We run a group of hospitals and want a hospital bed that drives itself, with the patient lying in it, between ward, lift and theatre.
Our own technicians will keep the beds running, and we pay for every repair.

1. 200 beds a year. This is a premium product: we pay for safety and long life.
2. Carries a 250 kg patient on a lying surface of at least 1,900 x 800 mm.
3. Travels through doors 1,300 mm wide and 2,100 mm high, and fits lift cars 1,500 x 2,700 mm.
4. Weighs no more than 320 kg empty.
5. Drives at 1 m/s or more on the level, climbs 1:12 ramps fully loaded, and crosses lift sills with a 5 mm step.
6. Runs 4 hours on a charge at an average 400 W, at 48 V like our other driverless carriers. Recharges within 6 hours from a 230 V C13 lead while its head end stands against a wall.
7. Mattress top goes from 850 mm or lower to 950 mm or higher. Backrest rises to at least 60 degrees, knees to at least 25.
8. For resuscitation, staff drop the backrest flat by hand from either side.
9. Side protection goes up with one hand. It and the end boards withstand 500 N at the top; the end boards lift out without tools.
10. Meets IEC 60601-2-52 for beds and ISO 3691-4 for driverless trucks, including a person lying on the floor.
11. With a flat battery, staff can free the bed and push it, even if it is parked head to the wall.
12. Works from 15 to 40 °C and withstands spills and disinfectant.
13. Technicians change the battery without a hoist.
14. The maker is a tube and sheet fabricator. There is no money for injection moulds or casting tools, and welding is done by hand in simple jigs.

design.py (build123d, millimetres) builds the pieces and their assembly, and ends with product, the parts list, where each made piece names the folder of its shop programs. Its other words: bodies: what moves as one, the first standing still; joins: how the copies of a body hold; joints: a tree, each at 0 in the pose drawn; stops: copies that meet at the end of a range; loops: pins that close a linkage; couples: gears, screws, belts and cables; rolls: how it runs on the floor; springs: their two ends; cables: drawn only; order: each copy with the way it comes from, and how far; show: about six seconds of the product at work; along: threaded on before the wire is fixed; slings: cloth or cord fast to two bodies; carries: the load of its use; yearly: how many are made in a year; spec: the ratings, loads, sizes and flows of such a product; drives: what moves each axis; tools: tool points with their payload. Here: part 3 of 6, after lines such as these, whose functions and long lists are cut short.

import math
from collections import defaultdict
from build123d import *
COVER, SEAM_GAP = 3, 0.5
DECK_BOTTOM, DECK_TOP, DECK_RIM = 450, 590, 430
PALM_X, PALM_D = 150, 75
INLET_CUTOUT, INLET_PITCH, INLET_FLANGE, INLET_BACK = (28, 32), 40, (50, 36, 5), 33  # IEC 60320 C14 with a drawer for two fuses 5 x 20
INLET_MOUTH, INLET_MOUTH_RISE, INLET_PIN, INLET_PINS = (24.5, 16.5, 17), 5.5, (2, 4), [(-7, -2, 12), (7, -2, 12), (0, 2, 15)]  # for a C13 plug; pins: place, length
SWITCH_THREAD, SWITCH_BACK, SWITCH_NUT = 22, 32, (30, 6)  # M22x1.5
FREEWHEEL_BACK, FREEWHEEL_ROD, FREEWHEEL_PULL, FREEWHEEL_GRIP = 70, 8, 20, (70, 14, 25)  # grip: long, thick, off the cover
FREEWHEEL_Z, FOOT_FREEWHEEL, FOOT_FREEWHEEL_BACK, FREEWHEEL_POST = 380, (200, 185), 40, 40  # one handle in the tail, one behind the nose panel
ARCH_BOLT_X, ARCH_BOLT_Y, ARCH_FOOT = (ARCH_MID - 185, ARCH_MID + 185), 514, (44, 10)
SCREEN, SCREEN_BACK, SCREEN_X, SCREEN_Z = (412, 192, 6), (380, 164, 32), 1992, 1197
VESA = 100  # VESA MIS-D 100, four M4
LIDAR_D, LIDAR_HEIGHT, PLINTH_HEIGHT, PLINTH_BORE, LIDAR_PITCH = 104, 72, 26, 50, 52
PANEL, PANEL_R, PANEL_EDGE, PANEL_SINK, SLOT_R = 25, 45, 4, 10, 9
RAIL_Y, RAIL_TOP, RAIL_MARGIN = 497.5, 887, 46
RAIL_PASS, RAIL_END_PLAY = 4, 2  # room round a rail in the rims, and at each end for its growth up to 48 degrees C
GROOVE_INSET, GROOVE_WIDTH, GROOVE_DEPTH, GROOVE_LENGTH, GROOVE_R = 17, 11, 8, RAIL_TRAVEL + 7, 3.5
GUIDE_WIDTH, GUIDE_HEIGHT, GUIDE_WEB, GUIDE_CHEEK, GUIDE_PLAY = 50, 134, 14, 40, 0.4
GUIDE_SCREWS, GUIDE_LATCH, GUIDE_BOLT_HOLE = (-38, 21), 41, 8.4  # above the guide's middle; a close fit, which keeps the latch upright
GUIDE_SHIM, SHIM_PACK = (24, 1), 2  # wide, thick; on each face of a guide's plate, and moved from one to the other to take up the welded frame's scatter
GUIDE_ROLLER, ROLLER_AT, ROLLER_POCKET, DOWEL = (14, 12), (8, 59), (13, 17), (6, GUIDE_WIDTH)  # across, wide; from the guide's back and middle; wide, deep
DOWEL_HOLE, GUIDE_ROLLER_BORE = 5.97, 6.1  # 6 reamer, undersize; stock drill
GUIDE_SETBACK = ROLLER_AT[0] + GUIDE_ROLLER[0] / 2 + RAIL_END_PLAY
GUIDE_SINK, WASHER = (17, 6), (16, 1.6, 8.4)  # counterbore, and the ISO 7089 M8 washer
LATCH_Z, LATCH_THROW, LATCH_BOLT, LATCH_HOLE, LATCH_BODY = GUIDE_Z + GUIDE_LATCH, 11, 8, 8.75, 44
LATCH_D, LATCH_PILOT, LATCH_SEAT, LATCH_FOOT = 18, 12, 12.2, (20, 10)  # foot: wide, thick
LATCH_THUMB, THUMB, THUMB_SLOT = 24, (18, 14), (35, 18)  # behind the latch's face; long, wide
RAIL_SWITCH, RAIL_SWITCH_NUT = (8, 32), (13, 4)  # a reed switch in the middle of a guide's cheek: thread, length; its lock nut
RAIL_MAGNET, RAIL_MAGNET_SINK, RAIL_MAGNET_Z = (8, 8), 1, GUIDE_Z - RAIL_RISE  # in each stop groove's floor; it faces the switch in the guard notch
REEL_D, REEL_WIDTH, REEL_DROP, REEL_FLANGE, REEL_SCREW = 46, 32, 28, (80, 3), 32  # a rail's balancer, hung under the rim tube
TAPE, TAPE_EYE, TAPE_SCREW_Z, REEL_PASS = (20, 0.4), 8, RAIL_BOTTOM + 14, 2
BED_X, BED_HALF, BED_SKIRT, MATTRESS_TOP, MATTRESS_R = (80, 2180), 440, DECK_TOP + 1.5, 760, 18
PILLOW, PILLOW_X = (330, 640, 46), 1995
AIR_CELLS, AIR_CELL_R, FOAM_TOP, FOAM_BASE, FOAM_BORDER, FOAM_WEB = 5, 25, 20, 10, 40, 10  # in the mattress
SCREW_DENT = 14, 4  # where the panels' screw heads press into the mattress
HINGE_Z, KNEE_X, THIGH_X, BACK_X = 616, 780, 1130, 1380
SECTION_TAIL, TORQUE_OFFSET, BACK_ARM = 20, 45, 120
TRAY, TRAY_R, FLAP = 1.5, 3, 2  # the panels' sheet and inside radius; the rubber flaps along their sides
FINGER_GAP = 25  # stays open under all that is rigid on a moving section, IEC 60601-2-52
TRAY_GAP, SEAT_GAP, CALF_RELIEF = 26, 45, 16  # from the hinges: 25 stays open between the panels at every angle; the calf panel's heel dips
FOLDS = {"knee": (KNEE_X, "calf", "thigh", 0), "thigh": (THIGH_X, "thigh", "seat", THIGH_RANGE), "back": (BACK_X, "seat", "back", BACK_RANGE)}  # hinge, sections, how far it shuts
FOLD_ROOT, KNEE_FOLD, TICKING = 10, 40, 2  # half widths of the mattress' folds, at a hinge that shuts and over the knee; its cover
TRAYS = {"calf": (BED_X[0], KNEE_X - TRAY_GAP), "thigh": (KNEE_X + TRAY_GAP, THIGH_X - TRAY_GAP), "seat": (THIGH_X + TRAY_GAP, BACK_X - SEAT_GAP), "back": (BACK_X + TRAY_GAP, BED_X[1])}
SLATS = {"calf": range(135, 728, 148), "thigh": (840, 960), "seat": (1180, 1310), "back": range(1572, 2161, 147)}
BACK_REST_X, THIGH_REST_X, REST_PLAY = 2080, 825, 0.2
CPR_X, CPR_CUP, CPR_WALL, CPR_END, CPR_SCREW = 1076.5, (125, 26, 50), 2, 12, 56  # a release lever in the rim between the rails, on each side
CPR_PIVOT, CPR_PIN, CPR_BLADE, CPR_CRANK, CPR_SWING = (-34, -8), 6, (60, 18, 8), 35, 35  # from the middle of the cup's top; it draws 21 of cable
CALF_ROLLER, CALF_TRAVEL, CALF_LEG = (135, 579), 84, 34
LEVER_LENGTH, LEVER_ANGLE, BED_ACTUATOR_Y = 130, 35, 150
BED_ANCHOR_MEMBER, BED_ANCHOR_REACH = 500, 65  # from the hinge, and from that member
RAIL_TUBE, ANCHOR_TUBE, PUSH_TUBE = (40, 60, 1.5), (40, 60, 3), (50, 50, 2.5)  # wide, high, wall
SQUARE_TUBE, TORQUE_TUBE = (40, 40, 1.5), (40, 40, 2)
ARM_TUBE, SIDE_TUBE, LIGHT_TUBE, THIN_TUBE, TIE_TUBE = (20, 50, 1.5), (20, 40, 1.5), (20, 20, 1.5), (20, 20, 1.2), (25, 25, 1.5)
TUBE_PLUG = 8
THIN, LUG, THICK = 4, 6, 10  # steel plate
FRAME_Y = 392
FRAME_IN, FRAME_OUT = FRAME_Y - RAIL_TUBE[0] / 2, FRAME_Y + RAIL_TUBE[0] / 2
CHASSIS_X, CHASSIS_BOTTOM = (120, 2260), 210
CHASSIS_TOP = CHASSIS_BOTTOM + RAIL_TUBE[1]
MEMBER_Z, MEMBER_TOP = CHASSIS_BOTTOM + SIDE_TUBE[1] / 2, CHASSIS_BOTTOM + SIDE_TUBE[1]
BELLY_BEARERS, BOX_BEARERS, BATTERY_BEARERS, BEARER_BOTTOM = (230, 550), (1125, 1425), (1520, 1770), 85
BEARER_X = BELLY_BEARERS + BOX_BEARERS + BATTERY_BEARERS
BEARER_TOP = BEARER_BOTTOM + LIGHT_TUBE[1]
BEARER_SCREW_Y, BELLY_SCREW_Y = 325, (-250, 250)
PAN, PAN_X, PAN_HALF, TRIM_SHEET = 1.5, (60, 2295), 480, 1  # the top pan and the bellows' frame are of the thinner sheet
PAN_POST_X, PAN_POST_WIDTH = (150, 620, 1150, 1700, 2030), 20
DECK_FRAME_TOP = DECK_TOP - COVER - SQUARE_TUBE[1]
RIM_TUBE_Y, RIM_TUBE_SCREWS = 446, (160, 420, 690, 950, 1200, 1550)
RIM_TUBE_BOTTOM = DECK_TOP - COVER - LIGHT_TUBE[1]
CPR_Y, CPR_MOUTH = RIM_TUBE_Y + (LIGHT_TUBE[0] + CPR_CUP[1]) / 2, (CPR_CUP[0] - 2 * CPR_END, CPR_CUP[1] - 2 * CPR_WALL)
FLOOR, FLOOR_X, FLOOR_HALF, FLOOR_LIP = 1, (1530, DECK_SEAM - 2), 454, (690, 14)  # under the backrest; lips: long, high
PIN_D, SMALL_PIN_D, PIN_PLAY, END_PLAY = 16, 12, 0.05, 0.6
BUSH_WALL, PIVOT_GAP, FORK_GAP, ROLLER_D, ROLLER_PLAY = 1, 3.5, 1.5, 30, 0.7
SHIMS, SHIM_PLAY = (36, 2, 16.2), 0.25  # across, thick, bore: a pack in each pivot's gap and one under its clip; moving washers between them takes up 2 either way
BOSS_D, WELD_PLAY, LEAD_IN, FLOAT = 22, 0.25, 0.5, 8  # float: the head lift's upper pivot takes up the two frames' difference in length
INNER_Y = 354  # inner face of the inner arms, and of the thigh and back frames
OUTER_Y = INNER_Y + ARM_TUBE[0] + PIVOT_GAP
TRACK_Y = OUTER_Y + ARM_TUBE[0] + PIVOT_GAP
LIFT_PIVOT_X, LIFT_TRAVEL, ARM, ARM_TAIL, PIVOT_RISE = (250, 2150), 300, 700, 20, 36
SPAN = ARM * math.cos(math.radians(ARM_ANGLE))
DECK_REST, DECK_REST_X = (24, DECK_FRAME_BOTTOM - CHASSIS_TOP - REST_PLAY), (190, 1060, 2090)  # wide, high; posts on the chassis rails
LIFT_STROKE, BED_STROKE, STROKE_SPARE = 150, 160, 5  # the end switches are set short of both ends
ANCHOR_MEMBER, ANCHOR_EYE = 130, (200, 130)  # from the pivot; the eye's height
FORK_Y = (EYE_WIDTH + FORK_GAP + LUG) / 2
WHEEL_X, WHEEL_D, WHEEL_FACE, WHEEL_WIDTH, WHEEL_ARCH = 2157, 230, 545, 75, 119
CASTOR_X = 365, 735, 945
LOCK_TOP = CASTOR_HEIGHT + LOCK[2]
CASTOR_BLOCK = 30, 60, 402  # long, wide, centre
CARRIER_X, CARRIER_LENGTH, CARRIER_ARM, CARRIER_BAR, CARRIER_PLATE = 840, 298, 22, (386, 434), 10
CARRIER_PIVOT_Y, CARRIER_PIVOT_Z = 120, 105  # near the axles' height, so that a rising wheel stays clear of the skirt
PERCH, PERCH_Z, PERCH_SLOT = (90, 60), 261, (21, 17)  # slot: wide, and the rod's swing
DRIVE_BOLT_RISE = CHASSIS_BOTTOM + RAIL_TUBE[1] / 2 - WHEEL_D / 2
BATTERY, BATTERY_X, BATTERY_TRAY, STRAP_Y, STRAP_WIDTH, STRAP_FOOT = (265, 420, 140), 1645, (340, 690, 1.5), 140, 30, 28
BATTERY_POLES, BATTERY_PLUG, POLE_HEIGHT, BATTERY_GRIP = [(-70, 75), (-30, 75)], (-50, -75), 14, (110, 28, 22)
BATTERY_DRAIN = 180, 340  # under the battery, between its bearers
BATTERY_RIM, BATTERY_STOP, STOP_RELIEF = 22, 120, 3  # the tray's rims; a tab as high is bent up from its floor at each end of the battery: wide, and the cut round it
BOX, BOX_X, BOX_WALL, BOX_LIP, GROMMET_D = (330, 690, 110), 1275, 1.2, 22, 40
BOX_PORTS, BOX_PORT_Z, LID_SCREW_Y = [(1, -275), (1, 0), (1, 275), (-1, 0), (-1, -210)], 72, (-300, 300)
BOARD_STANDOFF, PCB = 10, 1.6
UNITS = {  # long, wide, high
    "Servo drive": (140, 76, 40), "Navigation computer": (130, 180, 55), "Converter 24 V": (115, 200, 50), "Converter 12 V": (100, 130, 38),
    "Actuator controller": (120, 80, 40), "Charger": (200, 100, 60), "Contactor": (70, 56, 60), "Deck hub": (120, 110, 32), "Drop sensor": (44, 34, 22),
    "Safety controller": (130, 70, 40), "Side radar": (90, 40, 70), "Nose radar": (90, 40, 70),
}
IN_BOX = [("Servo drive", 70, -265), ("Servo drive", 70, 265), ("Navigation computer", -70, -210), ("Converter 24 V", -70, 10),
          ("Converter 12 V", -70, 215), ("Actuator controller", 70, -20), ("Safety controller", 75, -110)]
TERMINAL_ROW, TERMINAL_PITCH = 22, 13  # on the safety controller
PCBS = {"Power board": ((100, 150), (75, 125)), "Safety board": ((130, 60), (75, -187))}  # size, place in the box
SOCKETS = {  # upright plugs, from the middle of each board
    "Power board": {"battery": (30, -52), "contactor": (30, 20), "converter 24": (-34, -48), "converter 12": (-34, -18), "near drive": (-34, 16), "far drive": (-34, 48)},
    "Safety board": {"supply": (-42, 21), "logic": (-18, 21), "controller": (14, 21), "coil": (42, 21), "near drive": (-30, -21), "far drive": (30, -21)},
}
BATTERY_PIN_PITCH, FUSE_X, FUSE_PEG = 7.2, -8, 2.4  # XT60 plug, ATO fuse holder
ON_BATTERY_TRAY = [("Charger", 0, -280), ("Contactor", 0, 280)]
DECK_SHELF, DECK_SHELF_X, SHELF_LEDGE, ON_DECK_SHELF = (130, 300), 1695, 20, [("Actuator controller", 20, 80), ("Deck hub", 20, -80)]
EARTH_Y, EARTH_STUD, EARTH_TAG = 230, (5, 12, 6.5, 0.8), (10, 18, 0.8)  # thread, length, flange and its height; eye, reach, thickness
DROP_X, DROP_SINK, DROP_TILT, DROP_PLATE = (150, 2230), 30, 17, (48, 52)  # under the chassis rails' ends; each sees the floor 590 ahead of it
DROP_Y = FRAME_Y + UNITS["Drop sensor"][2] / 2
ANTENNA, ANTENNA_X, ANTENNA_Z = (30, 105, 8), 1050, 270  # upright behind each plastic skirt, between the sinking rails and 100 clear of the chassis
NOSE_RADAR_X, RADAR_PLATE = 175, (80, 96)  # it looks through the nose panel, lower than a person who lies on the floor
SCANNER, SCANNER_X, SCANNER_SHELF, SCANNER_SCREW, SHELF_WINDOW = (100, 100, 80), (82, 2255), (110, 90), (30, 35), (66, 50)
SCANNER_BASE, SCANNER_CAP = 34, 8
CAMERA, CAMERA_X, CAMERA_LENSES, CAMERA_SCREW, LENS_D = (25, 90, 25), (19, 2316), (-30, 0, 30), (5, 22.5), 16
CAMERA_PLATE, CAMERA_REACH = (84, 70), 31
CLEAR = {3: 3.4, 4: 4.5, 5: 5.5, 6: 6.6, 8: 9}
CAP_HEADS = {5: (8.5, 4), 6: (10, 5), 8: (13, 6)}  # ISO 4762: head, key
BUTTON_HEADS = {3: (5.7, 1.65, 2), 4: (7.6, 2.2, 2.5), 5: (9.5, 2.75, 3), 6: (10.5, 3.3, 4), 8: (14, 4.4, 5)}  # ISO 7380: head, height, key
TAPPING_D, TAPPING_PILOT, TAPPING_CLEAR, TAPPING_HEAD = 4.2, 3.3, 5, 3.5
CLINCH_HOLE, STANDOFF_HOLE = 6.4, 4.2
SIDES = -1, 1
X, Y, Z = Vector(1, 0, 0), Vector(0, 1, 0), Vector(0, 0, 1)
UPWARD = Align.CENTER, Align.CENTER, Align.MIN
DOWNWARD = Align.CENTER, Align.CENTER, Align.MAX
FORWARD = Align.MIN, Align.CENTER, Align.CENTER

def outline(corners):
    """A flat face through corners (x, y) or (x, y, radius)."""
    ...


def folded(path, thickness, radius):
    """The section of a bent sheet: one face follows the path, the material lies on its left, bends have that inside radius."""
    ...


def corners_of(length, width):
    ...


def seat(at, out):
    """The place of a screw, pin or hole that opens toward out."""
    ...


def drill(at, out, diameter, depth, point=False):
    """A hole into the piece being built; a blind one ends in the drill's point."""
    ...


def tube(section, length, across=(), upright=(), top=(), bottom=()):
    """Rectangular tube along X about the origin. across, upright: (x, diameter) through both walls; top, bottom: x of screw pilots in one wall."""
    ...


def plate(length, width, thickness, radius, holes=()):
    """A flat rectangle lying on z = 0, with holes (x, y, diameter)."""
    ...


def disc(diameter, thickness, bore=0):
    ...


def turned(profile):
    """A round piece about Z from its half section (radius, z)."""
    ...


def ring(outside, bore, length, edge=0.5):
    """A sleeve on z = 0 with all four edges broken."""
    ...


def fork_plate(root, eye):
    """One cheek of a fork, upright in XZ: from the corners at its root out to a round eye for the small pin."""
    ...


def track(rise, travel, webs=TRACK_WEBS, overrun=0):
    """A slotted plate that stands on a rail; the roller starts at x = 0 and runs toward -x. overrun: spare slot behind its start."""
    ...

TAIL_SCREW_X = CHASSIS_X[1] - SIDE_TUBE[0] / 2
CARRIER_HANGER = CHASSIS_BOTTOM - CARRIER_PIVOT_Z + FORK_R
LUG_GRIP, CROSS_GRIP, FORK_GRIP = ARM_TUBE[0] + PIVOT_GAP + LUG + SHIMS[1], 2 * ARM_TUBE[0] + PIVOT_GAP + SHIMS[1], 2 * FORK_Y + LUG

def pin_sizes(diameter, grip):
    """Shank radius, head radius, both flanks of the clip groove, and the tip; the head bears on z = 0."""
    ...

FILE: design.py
def make_rail_guide():
    """A channel that opens toward +x, with threads for a stop screw and a switch in either cheek; its origin is the middle of its back, in the rail's plane."""
    half = GUIDE_WIDTH / 2
    with BuildPart() as guide:
        Box(GUIDE_WEB + GUIDE_CHEEK, GUIDE_WIDTH, GUIDE_HEIGHT, align=FORWARD)
        with Locations((GUIDE_WEB, 0)):
            Box(GUIDE_CHEEK, PANEL + 2 * GUIDE_PLAY, GUIDE_HEIGHT, align=FORWARD, mode=Mode.SUBTRACT)
        with BuildSketch(Plane.YZ):
            with Locations([(0, side * GUIDE_HEIGHT / 2) for side in SIDES]):
                RectangleRounded(ROLLER_POCKET[0], 2 * ROLLER_POCKET[1], 3)
        extrude(amount=GUIDE_WEB, mode=Mode.SUBTRACT)
        for z in GUIDE_SCREWS:
            drill((GUIDE_WEB, 0, z), X, GUIDE_BOLT_HOLE, GUIDE_WEB)
            drill((GUIDE_WEB, 0, z), X, *GUIDE_SINK)
        drill((GUIDE_WEB, 0, GUIDE_LATCH), X, LATCH_SEAT, GUIDE_WEB)
        for side in SIDES:
            drill((GUIDE_SETBACK + GROOVE_INSET, side * half, -GUIDE_LATCH), Y * side, 6, half - PANEL / 2)
            drill((GUIDE_SETBACK + GROOVE_INSET, side * half, 0), Y * side, RAIL_SWITCH[0], half - PANEL / 2)
            drill((ROLLER_AT[0], half, side * ROLLER_AT[1]), Y, DOWEL_HOLE, GUIDE_WIDTH)
    return guide.part


RAIL_SWITCH_IN = (GUIDE_WIDTH - PANEL) / 2 - GUIDE_PLAY - 0.5  # its tip stays inside the cheek


def make_rail_switch():
    """A threaded barrel that points to -z; its lock nut stands on z = 0."""
    with BuildPart() as switch:
        with BuildSketch(Plane.XY.offset(-RAIL_SWITCH_IN)):
            Circle(RAIL_SWITCH[0] / 2)
        extrude(amount=RAIL_SWITCH[1])
        chamfer(switch.edges().sort_by(Axis.Z)[0], LEAD_IN)
        with BuildSketch():  # barrel and nut drawn as one
            RegularPolygon(RAIL_SWITCH_NUT[0] / 2, 6, major_radius=False)
        extrude(amount=RAIL_SWITCH_NUT[1])
    return switch.part


def make_rail_magnet():
    with BuildPart() as magnet:
        Cylinder(RAIL_MAGNET[0] / 2, RAIL_MAGNET[1], align=UPWARD)
        chamfer(magnet.edges().filter_by(GeomType.CIRCLE), 0.2)
    return magnet.part


def make_guide_roller():
    return ring(GUIDE_ROLLER[0], GUIDE_ROLLER_BORE, GUIDE_ROLLER[1])


def make_balancer():
    """A spring reel that hangs under the rim tube, the middle of whose underside is its origin; the rail lies toward +y."""
    back, face = -LIGHT_TUBE[0] / 2, RAIL_Y - PANEL / 2 - REEL_PASS - TAPE[1] - RIM_TUBE_Y
    with BuildPart() as reel:
        with Locations((0, back)):
            Box(REEL_FLANGE[0], face - back - REEL_PASS, REEL_FLANGE[1], align=(Align.CENTER, Align.MIN, Align.MAX))
        with BuildSketch(Plane.YZ):
            with Locations((face - REEL_D / 2, -REEL_DROP)):
                Circle(REEL_D / 2)
                Rectangle(REEL_D - 16, REEL_DROP, align=(Align.CENTER, Align.MIN))
        extrude(amount=REEL_WIDTH / 2, both=True)
        for side in SIDES:
            drill((side * REEL_SCREW, 0, 0), Z, TAPPING_CLEAR, REEL_FLANGE[1])
    return reel.part


TAPE_LENGTH = RIM_TUBE_BOTTOM - REEL_DROP - TAPE_SCREW_Z


def make_balancer_tape():
    """What is paid out while the rail is in its middle notch; its origin is its eye, on the rail's face."""
    face = [(0, -TAPE_EYE), (0, TAPE_EYE), (-REEL_PASS, TAPE_LENGTH - TAPE_EYE), (-REEL_PASS, TAPE_LENGTH + TAPE_EYE)]
    with BuildPart() as tape:
        with BuildSketch(Plane.YZ):
            add(outline(face + [(y - TAPE[1], z) for y, z in face[::-1]]))
        extrude(amount=TAPE[0] / 2, both=True)
        drill((0, 0, 0), Y, TAPPING_CLEAR, TAPE[1])
    return tape.part


LATCH_NOSE, LATCH_SCREW = LUG + 2 * SHIM_PACK + GUIDE_WEB - 2, GUIDE_SCREWS[1] - GUIDE_LATCH


def make_latch_body():
    """Its plain pilot points to +x from the face at x = 0; the guide's upper screw runs into its foot, and holds it tight and upright."""
    with BuildPart() as body:
        with BuildSketch(Plane.YZ):
            with Locations((0, LATCH_SCREW / 2)):
                SlotCenterToCenter(-LATCH_SCREW, LATCH_FOOT[0], rotation=90)
            with Locations((0, LATCH_SCREW)):
                Circle(4, mode=Mode.SUBTRACT)
        extrude(amount=-LATCH_FOOT[1])
        with BuildSketch(Plane.YZ):
            Circle(LATCH_D / 2)
        extrude(amount=-LATCH_BODY)
        with BuildSketch(Plane.YZ):
            Circle(LATCH_PILOT / 2)
        extrude(amount=LATCH_NOSE)
        chamfer(body.edges().sort_by(Axis.X)[-1], LEAD_IN)
        drill((LATCH_NOSE, 0, 0), X, LATCH_BOLT + 0.05, LATCH_NOSE + LATCH_BODY - 3)
        with Locations((-LATCH_THUMB - LATCH_THROW / 2, 0)):
            Box(LATCH_THROW + 6, 5.2, 12, align=UPWARD, mode=Mode.SUBTRACT)
    return body.part


def make_latch_bolt():
    tip, rise = LUG + 2 * SHIM_PACK + GUIDE_SETBACK + LATCH_THROW - RAIL_END_PLAY - 1, DECK_TOP - LATCH_Z
    with BuildPart() as bolt:
        with BuildSketch(Plane.YZ.offset(tip)):
            Circle(LATCH_BOLT / 2)
        extrude(amount=-tip - LATCH_THUMB - 4)
        with Locations((-LATCH_THUMB, 0)):
            Box(6, 5, rise - 4, align=UPWARD)
            with Locations((0, 0, rise)):
                Box(*THUMB, 6, align=DOWNWARD)
                with Locations((0, 0, 8)):
                    Sphere(10, mode=Mode.SUBTRACT)
    return bolt.part


def make_camera_plate():
    return plate(*CAMERA_PLATE, THIN, 6, [(CAMERA_REACH + CAMERA_SCREW[0], side * CAMERA_SCREW[1], 3.5) for side in SIDES])


def make_deck_shelf():
    holes = [(x + dx, y + dy, CLEAR[4]) for name, x, y in ON_DECK_SHELF for dx, dy in unit_screws(name)]
    with BuildPart() as shelf:
        add(plate(DECK_SHELF[0] + SQUARE_TUBE[0], DECK_SHELF[1], PAN, 6, holes))
        with BuildSketch():
            for name, x, y in ON_DECK_SHELF:
                with Locations((x, y)):
                    RectangleRounded(*(size - 2 * SHELF_LEDGE for size in UNITS[name][:2]), 10)
        extrude(amount=PAN, mode=Mode.SUBTRACT)
    return shelf.part


def make_seat_plate():
    """Carries both hinges and the seat's slats."""
    half, top = (BACK_X - THIGH_X) / 2, HINGE_Z - DECK_FRAME_TOP
    with BuildPart() as cheek:
        with BuildSketch(Plane.XZ):
            add(outline([(-half - 30, 0), (half + 30, 0), (half + 17, top + 19, 16), (-half - 17, top + 19, 16)]))
            with Locations((0, 27)):
                SlotOverall(2 * half - 30, 34, mode=Mode.SUBTRACT)
            with Locations((-half, top), (half, top)):
                Circle(PIN_D / 2, mode=Mode.SUBTRACT)
        extrude(amount=LUG / 2, both=True)
    return cheek.part


BACK_STOP = 24, HINGE_Z - DECK_FRAME_TOP - REST_PLAY


def make_back_stop():
    """Stands on a deck rail; the lowered backrest lies on it."""
    return plate(*BACK_STOP, LUG, 1)


def make_thigh_stop():
    """Leans in from a deck rail; the lowered thigh frame lies on it."""
    high = HINGE_Z - SIDE_TUBE[1] / 2 - DECK_FRAME_TOP - REST_PLAY
    with BuildPart() as stop:
        with BuildSketch(Plane.YZ):
            add(outline([(FRAME_IN + 4, 0), (FRAME_OUT - 4, 0), (OUTER_Y + 2, high, 2), (INNER_Y - 2, high, 2), (INNER_Y - 2, high - 9, 2)]))
        extrude(amount=LUG / 2, both=True)
    return stop.part


def make_calf_track():
    return track(CALF_ROLLER[1] - DECK_FRAME_TOP, CALF_TRAVEL)


def make_bed_anchor():
    """Stands on the face of a deck cross member, whose middle is its origin."""
    half = SQUARE_TUBE[0] / 2
    return fork_plate([(half, half - 1), (half, 1 - half)], (BED_ANCHOR_REACH, 0))


LEVER_EYE = -LEVER_LENGTH * math.sin(math.radians(LEVER_ANGLE)), -LEVER_LENGTH * math.cos(math.radians(LEVER_ANGLE))


def make_lever():
    """Hangs from a torque tube; its origin is the section's hinge."""
    half = SQUARE_TUBE[0] / 2
    return fork_plate([(TORQUE_OFFSET + half + 8, -half - 10), (TORQUE_OFFSET + half + 8, 10), (TORQUE_OFFSET + half, 10), (TORQUE_OFFSET + half, -half), (TORQUE_OFFSET - half, -half),
                       (TORQUE_OFFSET - half, 10), (TORQUE_OFFSET - half - 10, 10)], LEVER_EYE)


SECTION_SPANS = {"calf": (CALF_ROLLER[0] - SECTION_TAIL, KNEE_X + SECTION_TAIL), "thigh": (KNEE_X - SECTION_TAIL, THIGH_X + SECTION_TAIL), "back": (BACK_X - SECTION_TAIL, BACK_X + BACK_ARM)}
BACK_SIDE_X, BACK_SIDE_Y = (BACK_X + TORQUE_OFFSET, BED_X[1] - 5), INNER_Y + SIDE_TUBE[0]


def tray_screws(which):
    """Two screws into each of a section's first and last slats."""
    slats = sorted({SLATS[which][0], SLATS[which][-1]})
    return [(x, side * BEARER_SCREW_Y) for x in slats for side in SIDES]


def section_side(which, pivots):
    start, end = SECTION_SPANS[which]
    return tube(SIDE_TUBE, end - start, across=[(x - (start + end) / 2, BOSS_D + WELD_PLAY) for x in pivots])


def make_back_arm():
    return section_side("back", [BACK_X])


def make_back_side():
    """Lies flat along the top of its arm, a finger's gap above the deck floor."""
    return tube(SIDE_TUBE, BACK_SIDE_X[1] - BACK_SIDE_X[0])


def make_thigh_side():
    return section_side("thigh", [KNEE_X, THIGH_X])


def make_calf_side():
    return section_side("calf", [KNEE_X])


def make_calf_leg():
    return tube(SIDE_TUBE, CALF_LEG, across=[(0, BOSS_D + WELD_PLAY)])


CPR_OUTLET = -CPR_CUP[0] / 2, 0, CPR_PIVOT[1] - CPR_CRANK


def make_cpr_lever_base():
    """A cup under the rim, screwed to the rim tube by either side. Its origin is the middle of its top, and the cable leaves toward -x."""
    with BuildPart() as base:
        Box(*CPR_CUP, align=DOWNWARD)
        with BuildSketch():
            RectangleRounded(*CPR_MOUTH, 3)
        extrude(amount=CPR_WALL - CPR_CUP[2], mode=Mode.SUBTRACT)
        with Locations((CPR_PIVOT[0], 0, CPR_PIVOT[1])):
            Cylinder(CPR_PIN / 2, CPR_CUP[1], rotation=(90, 0, 0))
        for side in SIDES:
            drill((side * CPR_SCREW, CPR_CUP[1] / 2, -LIGHT_TUBE[1] / 2), Y, TAPPING_CLEAR, CPR_CUP[1])
        drill((0, 0, -CPR_CUP[2]), -Z, 8, CPR_WALL)  # drain
    return base.part


def make_cpr_lever():
    """A finger hooks under its blade and lifts it; the crank below the pivot draws the cable."""
    length, width, thickness = CPR_BLADE
    with BuildPart() as lever:
        with BuildSketch(Plane.XZ):
            for reach, angle in ((length, 0), (CPR_CRANK, -90 - CPR_SWING / 2)):
                with Locations(Rot(0, 0, angle) * Pos(reach / 2)):
                    SlotCenterToCenter(reach, thickness)
            Circle(CPR_PIN)
            Circle(CPR_PIN / 2 + 0.05, mode=Mode.SUBTRACT)
        extrude(amount=width / 2, both=True)
    return lever.part


def floor_screws():
    return [(x, side * RIM_TUBE_Y) for x in (RIM_TUBE_SCREWS[-1], *ARCH_BOLT_X) for side in SIDES]


def make_deck_floor():
    """Shuts the deck under the backrest; its lips turn spills to the sides, out over the rim."""
    start, end = FLOOR_X
    with BuildPart() as floor:
        with BuildSketch(Plane.XZ):
            add(folded([(start, FLOOR_LIP[1]), (start, 0), (end, 0), (end, FLOOR_LIP[1])], FLOOR, FLOOR))
        extrude(amount=FLOOR_HALF, both=True)
        with BuildSketch():
            with Locations([(x, side * FLOOR_HALF) for x in FLOOR_X for side in SIDES]):
                Rectangle(10 * FLOOR, 2 * FLOOR_HALF - FLOOR_LIP[0])
            with Locations([(BACK_REST_X, side * FRAME_Y) for side in SIDES]):
                RectangleRounded(LUG + 4, BACK_STOP[0] + 4, 1)
            with Locations(floor_screws()):
                Circle(TAPPING_CLEAR / 2)
        extrude(amount=FLOOR_LIP[1], mode=Mode.SUBTRACT)
    return floor.part


def make_torque_tube():
    return tube(TORQUE_TUBE, 2 * INNER_Y)


def make_inner_slat():
    return tube(LIGHT_TUBE, 2 * INNER_Y, top=[side * BEARER_SCREW_Y for side in SIDES])


def make_outer_slat():
    return tube(LIGHT_TUBE, 2 * OUTER_Y, top=[side * BEARER_SCREW_Y for side in SIDES])


def make_back_slat():
    return tube(LIGHT_TUBE, 2 * BACK_SIDE_Y, top=[side * BEARER_SCREW_Y for side in SIDES])


def make_seat_slat():
    return tube(SIDE_TUBE, 2 * OUTER_Y, top=[side * BEARER_SCREW_Y for side in SIDES])


TRAY_TOP = HINGE_Z + SIDE_TUBE[1] / 2 + TRAY
LIP_BOTTOM = DECK_TOP + FLOOR + TAPPING_HEAD + FINGER_GAP


def tray(which):
    """The pale panel under a mattress section, about its own middle. Only the seat's lips, which don't move, reach down to the rim."""
    start, end = TRAYS[which]
    half, bottom = (BED_HALF, BED_SKIRT) if which == "seat" else (BED_HALF - FLAP, LIP_BOTTOM)
    with BuildPart() as panel:
        with BuildSketch(Plane.YZ):
            add(folded([(half, bottom), (half, TRAY_TOP), (-half, TRAY_TOP), (-half, bottom)], TRAY, TRAY_R))
        extrude(amount=(end - start) / 2, both=True)
        if which == "calf":  # no lips at the heel, which dips as the knee rises
            with BuildSketch(Plane.XY.offset(bottom)):
                with Locations([((start - end) / 2, side * half) for side in SIDES]):
                    Rectangle(2 * (CALF_ROLLER[0] - start), 4 * (TRAY + TRAY_R))
            extrude(amount=TRAY_TOP - bottom, mode=Mode.SUBTRACT)
        for x, y in tray_screws(which):
            drill((x - (start + end) / 2, y, TRAY_TOP), Z, TAPPING_CLEAR, TRAY)
    return panel.part


def flap(which):
    """Hangs from a moving panel's lip and closes the gap to the rim; it folds away from a finger."""
    (start, end), top = TRAYS[which], TRAY_TOP - 1
    heel = [(start, BED_SKIRT + CALF_RELIEF, 3), (CALF_ROLLER[0], BED_SKIRT)] if which == "calf" else [(start, BED_SKIRT, 3)]
    with BuildPart() as strip:
        with BuildSketch(Plane.XZ):
            add(outline([*heel, (end, BED_SKIRT, 3), (end, top), (start, top)]))
        extrude(amount=FLAP / 2, both=True)
    return strip.part


def make_calf_flap():
    return flap("calf")


def make_thigh_flap():
    return flap("thigh")


def make_back_flap():
    return flap("back")


def make_calf_panel():
    return tray("calf")


def make_thigh_panel():
    return tray("thigh")


def make_seat_panel():
    return tray("seat")


def make_back_panel():
    return tray("back")


def fold_flank(which, side):
    """Where the foam shell ends beside a fold, on the panels and on top. It is mitred, so that it never meets the next length."""
    x, _, _, angle = FOLDS[which]
    halves = {z: FOLD_ROOT + (z - HINGE_Z) * math.tan(math.radians(angle / 2)) if angle else KNEE_FOLD for z in (TRAY_TOP, MATTRESS_TOP)}
    return [(x + side * half, z) for z, half in halves.items()]


def mattress_length(start=None, end=None, fold=False):
    """The mattress is one piece in one welded cover: air cells run through a foam shell on each panel, and open into a pleated fold over each hinge.
    A fold holds only air, so it carries the patient when flat and empties into the cells as its hinge shuts."""
    foot, head = ([(x, TRAY_TOP), (x, MATTRESS_TOP)] for x in BED_X)
    with BuildPart() as length:
        with Locations((sum(BED_X) / 2, 0, TRAY_TOP)):
            Box(BED_X[1] - BED_X[0], 2 * BED_HALF, MATTRESS_TOP - TRAY_TOP, align=UPWARD)
        fillet(length.edges().filter_by(lambda edge: edge.center().Z > TRAY_TOP + 1), MATTRESS_R)
        if fold:
            half, low, high, radius = BED_HALF - TICKING, TRAY_TOP + TICKING, MATTRESS_TOP - TICKING, MATTRESS_R - TICKING
            with BuildSketch(Plane.YZ):
                add(outline([(-half, low), (half, low), (half, high, radius), (-half, high, radius)]))
            extrude(amount=BED_X[1], mode=Mode.SUBTRACT)
        else:
            pitch, low, high = (2 * (BED_HALF - FOAM_BORDER) + FOAM_WEB) / AIR_CELLS, TRAY_TOP + FOAM_BASE, MATTRESS_TOP - FOAM_TOP
            with BuildSketch(Plane.YZ.offset(BED_X[0] + FOAM_BORDER)):
                with Locations((0, (low + high) / 2)), GridLocations(pitch, 0, AIR_CELLS, 1):
                    RectangleRounded(pitch - FOAM_WEB, high - low, AIR_CELL_R)
            extrude(amount=BED_X[1] - BED_X[0] - 2 * FOAM_BORDER, mode=Mode.SUBTRACT)
        for x, y in (spot for which in TRAYS for spot in tray_screws(which)):
            drill((x, y, TRAY_TOP), -Z, *SCREW_DENT)
        with BuildSketch(Plane.XZ):
            add(outline((start or foot) + (end or head)[::-1]))
        extrude(amount=BED_HALF, both=True, mode=Mode.INTERSECT)
    return length.part


def make_calf_mattress():
    return mattress_length(end=fold_flank("knee", -1))


def make_thigh_mattress():
    return mattress_length(fold_flank("knee", 1), fold_flank("thigh", -1))


def make_seat_mattress():
    return mattress_length(fold_flank("thigh", 1), fold_flank("back", -1))


def make_back_mattress():
    return mattress_length(fold_flank("back", 1))


def mattress_fold(which):
    return mattress_length(fold_flank(which, -1), fold_flank(which, 1), fold=True)


def make_pillow():
    with BuildPart() as pillow:
        with BuildSketch():
            RectangleRounded(*PILLOW[:2], 60)
        extrude(amount=PILLOW[2])
        fillet(pillow.edges().group_by(Axis.Z)[-1], 30)
    return pillow.part


def unit_screws(name):
    length, width, _ = UNITS[name]
    return [(side * (length / 2 - 7), side * (width / 2 - 7)) for side in SIDES]


def electric_unit(name):
    """A cased unit with a ribbed top and a row of plugs on it; two M4 holes in its base."""
    length, width, height = UNITS[name]
    with BuildPart() as unit:
        with BuildSketch():
            RectangleRounded(length, width, 4)
        extrude(amount=height - 8)
        with Locations((0, 0, height - 8)):
            Box(20, width - 16, 8, align=UPWARD)
            if length > 90:
                with Locations([(side * (length / 4 + 6), 0) for side in SIDES]), GridLocations(0, (width - 12) / 5, 1, 6):
                    Box(length / 2 - 22, 3, 6, align=UPWARD)
        for x, y in unit_screws(name):
            drill((x, y, 0), -Z, 4, 10)
    return unit.part


def make_safety_controller():
    """Two rows of plug-in terminals stand along its top."""
    length, width, height = UNITS["Safety controller"]
    with BuildPart() as unit:
        with BuildSketch():
            RectangleRounded(length, width, 4)
        extrude(amount=height - 8)
        with Locations([(0, side * TERMINAL_ROW, height - 8) for side in SIDES]):
            Box(9 * TERMINAL_PITCH, 14, 8, align=UPWARD)
        for x, y in unit_screws("Safety controller"):
            drill((x, y, 0), -Z, 4, 10)
    return unit.part


def make_battery():
    with BuildPart() as battery:
        with BuildSketch():
            RectangleRounded(*BATTERY[:2], 10)
        extrude(amount=BATTERY[2])
        fillet(battery.edges().group_by(Axis.Z)[-1], 6)
        with Locations([(x, y, BATTERY[2]) for x, y in BATTERY_POLES]):  # covered terminals
            Cylinder(12, POLE_HEIGHT, align=UPWARD)
        with Locations((*BATTERY_PLUG, BATTERY[2])):  # charge and data plugs
            Box(40, 20, POLE_HEIGHT, align=UPWARD)
        with BuildSketch(*(Plane.XZ.offset(side * BATTERY[1] / 2) for side in SIDES)):  # sunk handles
            with Locations((0, BATTERY[2] - BATTERY_GRIP[1])):
                SlotOverall(*BATTERY_GRIP[:2])
        extrude(amount=BATTERY_GRIP[2], both=True, mode=Mode.SUBTRACT)
    return battery.part


STRAP_SCREW_X = BATTERY[0] / 2 + PAN + STRAP_FOOT - 11


def make_battery_tray():
    length, width, thickness = BATTERY_TRAY
    with BuildPart() as tray_:
        with BuildSketch(Plane.YZ):
            add(folded([(-width / 2, BATTERY_RIM), (-width / 2, 0), (width / 2, 0), (width / 2, BATTERY_RIM)], thickness, thickness))
        extrude(amount=length / 2, both=True)
        with BuildSketch():
            RectangleRounded(*BATTERY_DRAIN, 20)
            with Locations([(0, side * (BATTERY[1] + BATTERY_RIM) / 2) for side in SIDES]):
                Rectangle(BATTERY_STOP + 2 * STOP_RELIEF, BATTERY_RIM + 2 * STOP_RELIEF)
        extrude(amount=thickness, mode=Mode.SUBTRACT)
        with BuildSketch(Plane.YZ):
            root, back = BATTERY[1] / 2 - STOP_RELIEF, BATTERY[1] / 2 + 2 * thickness
            add(folded([(root, 0), (back, 0), (back, BATTERY_RIM)], thickness, thickness))
            add(folded([(-back, BATTERY_RIM), (-back, 0), (-root, 0)], thickness, thickness))
        extrude(amount=BATTERY_STOP / 2, both=True)
        for side in SIDES:
            for x in BATTERY_BEARERS:
                drill((x - BATTERY_X, side * BEARER_SCREW_Y, thickness), Z, TAPPING_CLEAR, thickness)
            for way in SIDES:
                drill((way * STRAP_SCREW_X, side * STRAP_Y, thickness), Z, CLINCH_HOLE, thickness)
        for name, x, y in ON_BATTERY_TRAY:
            for dx, dy in unit_screws(name):
                drill((x + dx, y + dy, thickness), Z, CLEAR[4], thickness)
    return tray_.part


def make_battery_strap():
    half, foot, top = BATTERY[0] / 2 + 0.5, BATTERY[0] / 2 + PAN + STRAP_FOOT, BATTERY[2]
    with BuildPart() as strap:
        with BuildSketch(Plane.XZ):
            add(folded([(-foot, 0), (-half, 0), (-half, top), (half, top), (half, 0), (foot, 0)], PAN, PAN))
        extrude(amount=STRAP_WIDTH / 2, both=True)
        for side in SIDES:
            drill((side * STRAP_SCREW_X, 0, PAN), Z, CLEAR[5], PAN)
    return strap.part


def pcb_holes(name):
    (length, width), _ = PCBS[name]
    return corners_of(length - 10, width - 10)


LID_SCREW_X = BOX[0] / 2 + BOX_LIP / 2 + 1


def make_control_box():
    length, width, height = BOX
    half, lip = length / 2, length / 2 + BOX_LIP
    with BuildPart() as box:
        with BuildSketch(Plane.XZ):
            add(folded([(-lip, height - BOX_WALL), (-half, height - BOX_WALL), (-half, 0), (half, 0), (half, height - BOX_WALL), (lip, height - BOX_WALL)], BOX_WALL, BOX_WALL))
        extrude(amount=width / 2, both=True)
        for side, y in BOX_PORTS:
            drill((side * half, y, BOX_PORT_Z), X * side, GROMMET_D, BOX_WALL)
        floor = [(x - BOX_X, side * BEARER_SCREW_Y, TAPPING_CLEAR) for x in BOX_BEARERS for side in SIDES]
        floor += [(x + dx, y + dy, CLEAR[4]) for name, x, y in IN_BOX for dx, dy in unit_screws(name)]
        floor += [(x + dx, y + dy, STANDOFF_HOLE) for name, (_, (x, y)) in PCBS.items() for dx, dy in pcb_holes(name)]
        for x, y, diameter in floor:
            drill((x, y, BOX_WALL), Z, diameter, BOX_WALL)
        for x, y in ((side * LID_SCREW_X, y) for side in SIDES for y in LID_SCREW_Y):
            drill((x, y, height), Z, CLINCH_HOLE, BOX_WALL)
    return box.part


def make_box_lid():
    length, width, height = BOX
    half, drop = width / 2 + 2, BOX_WALL + 1 - height
    with BuildPart() as lid:
        with BuildSketch(Plane.YZ):
            add(folded([(-half, drop), (-half, 0), (half, 0), (half, drop)], BOX_WALL, BOX_WALL))
        extrude(amount=length / 2 + BOX_LIP, both=True)
        with BuildSketch(Plane.XZ):
            with Locations((0, -height / 2)), GridLocations(22, 0, 12, 1):
                SlotOverall(50, 6, rotation=90)
        extrude(amount=width, both=True, mode=Mode.SUBTRACT)
        for x, y in ((side * LID_SCREW_X, y) for side in SIDES for y in LID_SCREW_Y):
            drill((x, y, BOX_WALL), Z, CLEAR[5], BOX_WALL)
    return lid.part


def make_grommet():
    r, half = GROMMET_D / 2, BOX_WALL / 2
    return turned([(r - 2, -half - 2), (r + 3, -half - 2), (r + 3, -half), (r, -half), (r, half), (r + 3, half), (r + 3, half + 2), (r - 2, half + 2)])


def circuit_board(name, pegs=()):
    return plate(*PCBS[name][0], PCB, 3, [*((x, y, 3.2) for x, y in pcb_holes(name)), *pegs])


def make_power_board():
    return circuit_board("Power board", [(FUSE_X, y, FUSE_PEG) for x, y in SOCKETS["Power board"].values() if x < FUSE_X])


def make_safety_board():
    return circuit_board("Safety board")


def make_scanner():
    with BuildPart() as scanner:
        with BuildSketch():
            RectangleRounded(*SCANNER[:2], 14)
        extrude(amount=SCANNER_BASE)
        with Locations((0, 0, SCANNER_BASE)):
            Cone(34, 43, SCANNER[2] - SCANNER_BASE - SCANNER_CAP, align=UPWARD)
        with Locations((0, 0, SCANNER[2])):
            Cylinder(44, SCANNER_CAP, align=DOWNWARD)
        for side in SIDES:
            drill((SCANNER_SCREW[0], side * SCANNER_SCREW[1], 0), -Z, 4, 10)
    return scanner.part


def make_camera():
    with BuildPart() as camera:
        with BuildSketch(Plane.YZ):
            RectangleRounded(*CAMERA[1:], 6)
        extrude(amount=CAMERA[0] / 2, both=True)
        for y in CAMERA_LENSES:
            drill((CAMERA[0] / 2, y, 0), X, 10, 1)
        for side in SIDES:
            drill((CAMERA_SCREW[0], side * CAMERA_SCREW[1], CAMERA[2] / 2), Z, 3, 8)
    return camera.part


def make_antenna():
    """A flat bar that sticks on with its z = 0 face; its lead leaves the lower end."""
    with BuildPart() as antenna:
        with BuildSketch():
            RectangleRounded(*ANTENNA[:2], 6)
        extrude(amount=ANTENNA[2])
        fillet(antenna.edges().group_by(Axis.Z)[-1], 2)
    return antenna.part


def make_lidar():
    r = LIDAR_D / 2
    with BuildPart() as lidar:
        add(turned([(0, 0), (r, 0), (r, 14), (r - 1, 15), (r - 1, LIDAR_HEIGHT - 18), (r, LIDAR_HEIGHT - 17), (r, LIDAR_HEIGHT, 9), (0, LIDAR_HEIGHT)]))
        for x, y in corners_of(LIDAR_PITCH, LIDAR_PITCH):
            drill((x, y, 0), -Z, 5, 10)
    return lidar.part


def make_screen():
    """Its glass stands on z = 0, its body lies behind."""
    with BuildPart() as screen:
        with BuildSketch():
            RectangleRounded(*SCREEN[:2], 16)
        extrude(amount=SCREEN[2])
        fillet(screen.edges().group_by(Axis.Z)[-1], 2)
        with BuildSketch():
            RectangleRounded(*SCREEN_BACK[:2], 6)
        extrude(amount=-SCREEN_BACK[2])
        for x, y in corners_of(VESA, VESA):
            drill((x, y, -SCREEN_BACK[2]), -Z, 4, 10)
    return screen.part


def make_stop_disc():
    return turned([(0, 0), (PALM_D / 2, 0), (PALM_D / 2, 4, 2), (0, 4)])


def panel_unit(front, back=SWITCH_BACK):
    """A switch or socket with a threaded barrel; front: its half section above the cover's face."""
    r = SWITCH_THREAD / 2
    return turned([(0, -back), (r - 2, -back), (r - 2, -16), (r, -14), (r, 0), *front])


def make_panel_nut():
    with BuildPart() as nut:
        with BuildSketch():
            RegularPolygon(SWITCH_NUT[0] / 2, 8, major_radius=False)
            Circle(SWITCH_THREAD / 2, mode=Mode.SUBTRACT)
        extrude(amount=SWITCH_NUT[1])
    return nut.part

def make_stop_button():
    return panel_unit([(15, 0), (15, 8), (9, 8), (9, 14), (20, 14), (20, 24, 7), (0, 24)])


def make_key_switch():
    return panel_unit([(15, 0), (15, 6, 2), (0, 6)])


def make_mains_inlet():
    """IEC 60320 C14. Its flange lies behind the cover, whose face is z = 0; the fuse drawer is under the plug, and opens only with the plug out."""
    (wide, high, deep), body = INLET_MOUTH, [size - 0.4 for size in INLET_CUTOUT]
    with BuildPart() as inlet:
        with BuildSketch(Plane.XY.offset(1)):
            RectangleRounded(*body, 1.5)
        extrude(amount=-1 - INLET_BACK)
        with BuildSketch(Plane.XY.offset(-COVER)):
            RectangleRounded(*INLET_FLANGE[:2], 5)
            with GridLocations(INLET_PITCH, 0, 2, 1):
                Circle(1.5, mode=Mode.SUBTRACT)
        extrude(amount=-INLET_FLANGE[2])
        with BuildSketch(Plane.XY.offset(1)):
            with Locations((0, INLET_MOUTH_RISE)):
                mouth = Rectangle(wide, high)
            chamfer(mouth.vertices().group_by(Axis.Y)[-1], 4.5)
        extrude(amount=-deep, mode=Mode.SUBTRACT)
        for x, y, length in INLET_PINS:
            with Locations((x, y + INLET_MOUTH_RISE, 1 - deep)):
                Box(*INLET_PIN, length, align=UPWARD)
        with Locations((0, INLET_MOUTH_RISE - high + 1.5, 1)):
            Box(wide, 9, 1, align=UPWARD)
    return inlet.part


def make_service_socket():
    return panel_unit([(15, 0), (15, 3), (12, 3), (12, 12, 2), (0, 12)])


def freewheel_control(back):
    bore = FREEWHEEL_ROD / 2 + 0.05
    return panel_unit([(17, 0), (17, 6, 2), (bore, 6), (bore, 10 - back), (0, 10 - back)], back)


def freewheel_handle(back):
    length, thickness, reach = FREEWHEEL_GRIP
    with BuildPart() as handle:
        with BuildSketch(Plane.XY.offset(reach)):
            SlotOverall(length, thickness)
        extrude(amount=thickness)
        fillet(handle.edges().filter_by(Axis.Z, reverse=True), 4)
        with Locations((0, 0, reach)):
            Cylinder(FREEWHEEL_ROD / 2, reach + back - 10, align=DOWNWARD)
    return handle.part


# ================================================================ fasteners
def screw(size, length, head, key):
    """head: its half section above the bearing face; key: across the flats of its socket."""
    with BuildPart() as piece:
        add(turned([(0, -length), (0.38 * size, -length), (size / 2, 0.12 * size - length), (size / 2, 0), *head, (0, head[-1][1])]))
        with BuildSketch(Plane.XY.offset(head[-1][1])):
            RegularPolygon(key / 2, 6, major_radius=False)
        extrude(amount=-0.5 * head[-1][1], mode=Mode.SUBTRACT)
    return piece.part


def cap_screw(size, length):
    head, key = CAP_HEADS[size]
    return screw(size, length, [(head / 2, 0), (head / 2, size)], key)


def button_screw(size, length):
    head, height, key = BUTTON_HEADS[size]
    return screw(size, length, [(head / 2, 0), (head / 2, 0.15 * height), (0.45 * head, 0.4 * height), (0.65 * key, height)], key)


def tapping_screw(length):
    return turned([(0, -length), (0.4, -length), (TAPPING_D / 2, 3.4 - length), (TAPPING_D / 2, 0), (4, 0), (4, 2), (2.6, 3.4), (0, 3.4)])


def make_clinch_nut():
    return turned([(2.5, -0.9), (CLINCH_HOLE / 2, -0.9), (CLINCH_HOLE / 2, 0), (4.35, 0), (4.35, 2), (2.5, 2)])


def tube_plug(section):
    """Closes a tube flush; its face is z = 0."""
    wide, high, wall = section
    with BuildPart() as plug:
        with BuildSketch():
            RectangleRounded(wide - 2 * wall, high - 2 * wall, wall)
        extrude(amount=-TUBE_PLUG)
        offset(amount=-1.2, openings=plug.faces().sort_by(Axis.Z)[0])
    return plug.part


def make_earth_stud():
    size, length, flange, high = EARTH_STUD
    return turned([(0, 0), (flange / 2, 0), (flange / 2, high), (size / 2, high), (size / 2, length - 0.5), (size / 2 - 0.5, length), (0, length)])


def make_earth_tag():
    """A ring terminal whose barrel points to +x."""
    eye, reach, thickness = EARTH_TAG
    with BuildPart() as tag:
        add(disc(eye, thickness, 5.3))
        with Locations((reach / 2 + 2, 0)):
            Box(reach - 4, 4, thickness, align=UPWARD)
        with BuildSketch(Plane.YZ.offset(reach)):
            with Locations((0, 2.5)):
                Circle(2.2)
        extrude(amount=-8)
    return tag.part


def make_earth_nut():
    with BuildPart() as nut:
        with BuildSketch():
            RegularPolygon(4, 6, major_radius=False)
            Circle(EARTH_STUD[0] / 2, mode=Mode.SUBTRACT)
        extrude(amount=4.7)
        with Locations((0, 0, 4.7)):
            add(disc(7, 1.5, EARTH_STUD[0]))
    return nut.part


def make_standoff():
    return disc(STANDOFF_HOLE, BOARD_STANDOFF, 3)


# ================================================================ where each copy goes, what holds it, and in which order
PLACES, SPOT, BODIES = defaultdict(list), {}, defaultdict(list, base=[])
JOINS, JOINTS, LOOPS, STOPS, COUPLES, DRIVES, SPRINGS, ORDER = [], [], [], [], [], [], [], []
SIDE_NAMES = {-1: "near", 1: "far"}
ABOUT_FACE, CROSSWISE, UPRIGHT, HANGING = Rot(0, 0, 180), Rot(0, 0, 90), Rot(0, 90, 0), Rot(180, 0, 0)


def place(piece, body, *locations):
    """Puts copies of a piece on a body, and gives their names."""
    names = []
    for location in locations:
        PLACES[piece].append(location)
        names.append(f"{piece}-{len(PLACES[piece])}")
        SPOT[names[-1]] = location
    BODIES[body] += names
    return names


def copies(piece, shape):
    return [location * shape for location in PLACES[piece]]


def xyz(vector):
    return [round(v, 4) + 0 for v in Vector(vector)]


def way_of(location, direction):
    return (location * Pos(direction)).position - location.position


def put(names, way=None, travel=80, **more):
    return [{"put": names, **({"from": xyz(way), "travel": travel} if way else {}), **more}]


def put_by(names, *moves):
    """moves: from their place outward."""
    return [{"put": names, "path": [xyz(move) for move in moves]}]


def put_along(names, travel=40, own=Z):
    """Each copy comes in along an axis of its own; those that come the same way share a step."""
    ways = defaultdict(list)
    for name in names:
        ways[tuple(xyz(way_of(SPOT[name], own)))].append(name)
    return [step for way, some in ways.items() for step in put(some, way, travel)]


def group(name, steps, way=None, travel=200, **more):
    """Built aside, then put in as one."""
    return [{"group": name, "steps": steps}, *put(["@" + name], way, travel, **more)]


def join(kind, some, others):
    JOINS.extend([a, b, kind] for a in some for b in others)


def join_each(kind, some, others):
    JOINS.extend([a, b, kind] for a, b in zip(some, others))


def joint(name, kind, on, moves, at, axis, **more):
    JOINTS.append({"name": name, "type": kind, "on": on, "moves": moves, "at": xyz(at), "axis": xyz(axis), **more})


def loop(first, second, at, **more):
    LOOPS.append({"between": [first, second], "at": xyz(at), "axis": [0, 1, 0], **more})


PINS = {LUG_GRIP: ("Pivot pin", "Clip 12", PIN_D), CROSS_GRIP: ("Cross pin", "Clip 12", PIN_D), FORK_GRIP: ("Fork pin", "Clip 9", SMALL_PIN_D)}


def pinned(body, grip, heads, clip_from=Z, room=10, then=(), flange=BUSH_WALL, in_bellows=False):
    """Pins whose heads bear at (point, way the head faces), with their shims and clips.
    then: moves that take a drawn pin out from under a slat; flange: what lies between the tube under the head and the first shims;
    in_bellows: the shims come from the bed's middle, under the arm."""
    piece, keeper, diameter = PINS[grip]
    spots = [Plane(origin=at, x_dir=-clip_from, z_dir=out).location for at, out in heads]
    pins = place(piece, body, *spots)
    clips = place(keeper, body, *(spot * Pos(0, 0, pin_sizes(diameter, grip)[2][1] + 0.025) for spot in spots))
    steps = put_along(pins, grip + room)
    if then:
        steps = [new for step in steps for new in put_by(step["put"], Vector(step["from"]) * step["travel"], *then)]
    if diameter == PIN_D:
        in_gap, under_clip = (place("Pivot shims", body, *(spot * Pos(0, 0, -depth - SHIM_PLAY) for spot in spots)) for depth in (ARM_TUBE[0] + flange + SHIMS[1], grip))
        for (_, out), first, second in zip(heads, in_gap, under_clip):
            way_out = [clip_from * 60, out * 110, *then] if in_bellows else [clip_from * 60]
            steps = put_by([first], *way_out) + steps + put_by([second], out * -7.5, *way_out * in_bellows)
    return steps + put(clips, clip_from, 25)


def both_sides(point, y):
    """Pin heads that face the bed's middle, that far from it."""
    return [((point.X, side * y, point.Z), Y * -side) for side in SIDES]


def bossed(piece, body, tubes, point, y, way=1):
    """A boss welded through each of two tubes; y is their inner face, and the mouths face out (1) or in (-1)."""
    sides = [math.copysign(1, SPOT[name].position.Y) for name in tubes]
    bosses = place(piece, body, *(seat((point.X, side * (y + ARM_TUBE[0] * (way > 0)), point.Z), Y * side * way) for side in sides))
    join_each("weld", bosses, tubes)
    return bosses


def bushed(body, tubes, points, y):
    """At each point a boss in both tubes, and a bush pressed into it from outside."""
    bosses = [name for point in points for name in bossed("Bush boss", body, tubes, point, y)]
    bushes = place("Pivot bush", body, *(SPOT[name] for name in bosses))
    join_each("press", bushes, bosses)
    return put_along(bosses, 30) + put_along(bushes, 30)


def rollers(body, point, y):
    return place("Roller", body, *(seat((point.X, side * y, point.Z), Y * side) for side in SIDES))


def plugged(body, section, tubes, length, ends=SIDES):
    """Plugs pressed into the open ends of tubes, after coating."""
    pairs = [(name, end) for name in tubes for end in ends]
    plugs = place(f"Tube plug {section[0]}x{section[1]}", body, *(SPOT[name] * Plane((end * length / 2, 0, 0), Y, X * end).location for name, end in pairs))
    join_each("press", plugs, [name for name, _ in pairs])
    return put_along(plugs, 12)


def screwed(piece, body, points, out=Z, travel=30):
    return put(place(piece, body, *(seat(point, out) for point in points)), out, travel)


def units_on(body, floor, thickness, units):
    """Electric units standing on a sheet whose underside is the floor, screwed from below."""
    names, points = [], []
    for name, x, y in units:
        names += place(name, body, Pos(floor + Vector(x, y, thickness)))
        points += [floor + Vector(x + dx, y + dy) for dx, dy in unit_screws(name)]
    return put(names, Z, 130) + screwed("Screw M4x8", body, points, -Z)


def clinched(body, sheet, points):
    nuts = place("Clinch nut", body, *(seat(point, -Z) for point in points))
    join("press", nuts, sheet)
    return put(nuts, -Z, 10)


def panel_mounted(piece, body, face, back=SWITCH_BACK, moving=(), wall=COVER):
    """A switch or socket from outside, with its moving part, and its nut from inside."""
    unit, nut = place(piece, body, face), place("Panel nut", body, face * Pos(0, 0, -wall - SWITCH_NUT[1]))
    return put_along([*unit, *moving], back + 18) + put_along(nut, back + 8, -Z)


def freewheel(name, face, back, wall=COVER):
    """A pull control and its handle."""
    kind = name.capitalize()
    handle = place(f"{kind} handle", f"{name} handle", face)
    joint(name, "slide", "base", f"{name} handle", face.position, way_of(face, Z), range=[0, FREEWHEEL_PULL], holds_by=[f"{kind} control-1", *handle])
    return panel_mounted(f"{kind} control", "base", face, back, handle, wall)


def actuator(name, kind, on, driven, rear, front, stroke):
    """An actuator between two forks. Returns its two copies and its steps."""
    along = (front - rear).normalized()
    frame = Plane(origin=rear, x_dir=along, z_dir=along.cross(Y if along.X > 0 else -Y)).location
    pair = place(f"{kind} actuator", f"{name} actuator", frame) + place(f"{kind} actuator rod", f"{name} rod", frame * Pos((front - rear).length))
    joint(f"{name} actuator", "hinge", on, f"{name} actuator", rear, Y)
    joint(f"{name} stroke", "slide", f"{name} actuator", f"{name} rod", front, along, range=[-STROKE_SPARE, stroke - STROKE_SPARE])
    loop(f"{name} rod", driven, front)
    return pair, [pinned(body, FORK_GRIP, [(eye - Y * FORK_GRIP / 2, -Y)], -Z) for body, eye in ((on, rear), (driven, front))]


# ---------------------------------------------------------------- chassis, MIG welded in a jig
LIFTS = {"foot": Pos(LIFT_PIVOT_X[0], 0, 0), "head": Pos(LIFT_PIVOT_X[1], 0, 0) * ABOUT_FACE}
ENDS = ABOUT_FACE, Location()  # the way the sensors look at the foot and at the head
CARRIER_MEMBER_X = [CARRIER_X + side * (CARRIER_LENGTH / 2 + PIVOT_GAP + SIDE_TUBE[0] / 2) for side in SIDES]
OUT_FRAMES = {-1: ABOUT_FACE, 1: Location()}  # turns what is drawn for the far side to the near one

chassis_rails = place("Chassis rail", "base", *(Pos(sum(CHASSIS_X) / 2, side * FRAME_Y, CHASSIS_BOTTOM + RAIL_TUBE[1] / 2) for side in SIDES))
anchor_members = place("Anchor member", "base", *(lift * Pos(ANCHOR_MEMBER, 0, CHASSIS_BOTTOM + RAIL_TUBE[1] / 2) * CROSSWISE for lift in LIFTS.values()))
end_members = place("Cross member", "base", *(Pos(x - side * SIDE_TUBE[0] / 2, 0, MEMBER_Z) * CROSSWISE for x, side in zip(CHASSIS_X, SIDES)))
carrier_members = place("Carrier member", "base", *(Pos(x, 0, MEMBER_Z) * CROSSWISE for x in CARRIER_MEMBER_X))
bearers = place("Bearer", "base", *(Pos(x, 0, BEARER_BOTTOM + LIGHT_TUBE[1] / 2) * CROSSWISE for x in BEARER_X))
scanner_spots = Pos(SCANNER_X[0], 0, MEMBER_TOP) * ABOUT_FACE, Pos(SCANNER_X[1], 0, CHASSIS_BOTTOM) * HANGING
shelves = place("Scanner shelf", "base", *(spot * Pos((SCANNER[0] - SCANNER_SHELF[0]) / 2) for spot in scanner_spots))
radar_spot = Pos(NOSE_RADAR_X, 0, CHASSIS_BOTTOM - PAN)
radar_plate = place("Radar plate", "base", radar_spot)
foot_pull = Plane((BELLY_BEARERS[0] - THIN / 2, *FOOT_FREEWHEEL), -Y, -X).location
freewheel_post = place("Freewheel post", "base", foot_pull)
join("weld", anchor_members + end_members + carrier_members, chassis_rails)
join_each("weld", shelves, end_members)
join("weld", radar_plate, end_members[:1])
join("weld", freewheel_post, bearers[:1])
earth = Pos(TAIL_SCREW_X, EARTH_Y, MEMBER_TOP) * CROSSWISE
earth_stud = place("Earth stud", "base", earth)  # kept bare of powder
join("weld", earth_stud, end_members[1:])
from_above, from_below, from_outside, deck_rests = shelves[:1] + earth_stud, shelves[1:] + radar_plate, {}, []
for side, rail in zip(SIDES, chassis_rails):
    hangers = place("Hanger", "base", *(Pos(x, side * FRAME_Y, (BEARER_TOP + CHASSIS_BOTTOM) / 2) * UPRIGHT for x in BEARER_X))
    block = place("Castor block", "base", Pos(CASTOR_X[0], side * CASTOR_BLOCK[2], LOCK_TOP) * OUT_FRAMES[side])
    on_top = place("Pivot lug", "base", *(Pos(x, side * (OUTER_Y + LUG / 2), CHASSIS_TOP) for x in LIFT_PIVOT_X))
    on_top += place("Lift track", "base", *(Pos(0, side * (TRACK_Y + LUG / 2), CHASSIS_TOP) * lift * Pos(SPAN) for lift in LIFTS.values()))
    deck_rests += place("Deck rest", "base", *(Plane((x, side * TRACK_Y, CHASSIS_TOP + DECK_REST[1] / 2), X * -side, Y * side).location for x in DECK_REST_X))
    on_top += deck_rests[-len(DECK_REST_X):]
    posts = place("Pan post", "base", *(Pos(x, side * FRAME_OUT, CHASSIS_TOP) * OUT_FRAMES[side] for x in PAN_POST_X))
    perch = place("Spring perch", "base", Pos(CARRIER_X, side * (FRAME_OUT + PERCH[1] / 2), PERCH_Z) * OUT_FRAMES[side])
    pad = place("Drive pad", "base", Plane((WHEEL_X, side * FRAME_OUT, WHEEL_D / 2 + DRIVE_BOLT_RISE), X * -side, Y * side).location)
    sensor_plates = place("Sensor plate", "base", *(Pos(x, side * (DROP_Y + PAN / 2), CHASSIS_BOTTOM) * end for x, end in zip(DROP_X, ENDS)))
    carrier_hangers = place("Carrier hanger", "base", *(Pos(x, side * CARRIER_PIVOT_Y, CHASSIS_BOTTOM - CARRIER_HANGER / 2) * CROSSWISE * UPRIGHT for x in CARRIER_MEMBER_X))
    join("weld", hangers + block + on_top + posts + perch + pad + sensor_plates, [rail])
    join_each("weld", hangers, bearers)
    join_each("weld", carrier_hangers, carrier_members)
    from_above += on_top
    from_below += hangers + block + sensor_plates + carrier_hangers
    from_outside[side] = posts + perch + pad
for lift, member in zip(LIFTS.values(), anchor_members):
    cheeks = place("Lift anchor", "base", *(lift * Pos(ANCHOR_MEMBER, side * FORK_Y, CHASSIS_BOTTOM) for side in SIDES))
    join("weld", cheeks, [member])
    from_below += cheeks
ORDER += group("chassis", put(chassis_rails[:1]) + put(anchor_members + end_members + carrier_members, Y) + put(chassis_rails[1:], Y) + put(from_above, Z)
               + put(from_below, -Z) + put(bearers, -Z) + put(freewheel_post, Z) + [step for side in SIDES for step in put(from_outside[side], Y * side)])
ORDER += plugged("base", RAIL_TUBE, chassis_rails, CHASSIS_X[1] - CHASSIS_X[0])
ORDER += put(place("Earth tag", "base", earth * Pos(0, 0, EARTH_STUD[3])), Z, 20) + put(place("Earth nut", "base", earth * Pos(0, 0, EARTH_STUD[3] + EARTH_TAG[2])), Z, 20)


# ---------------------------------------------------------------- castors
ROLLING = []
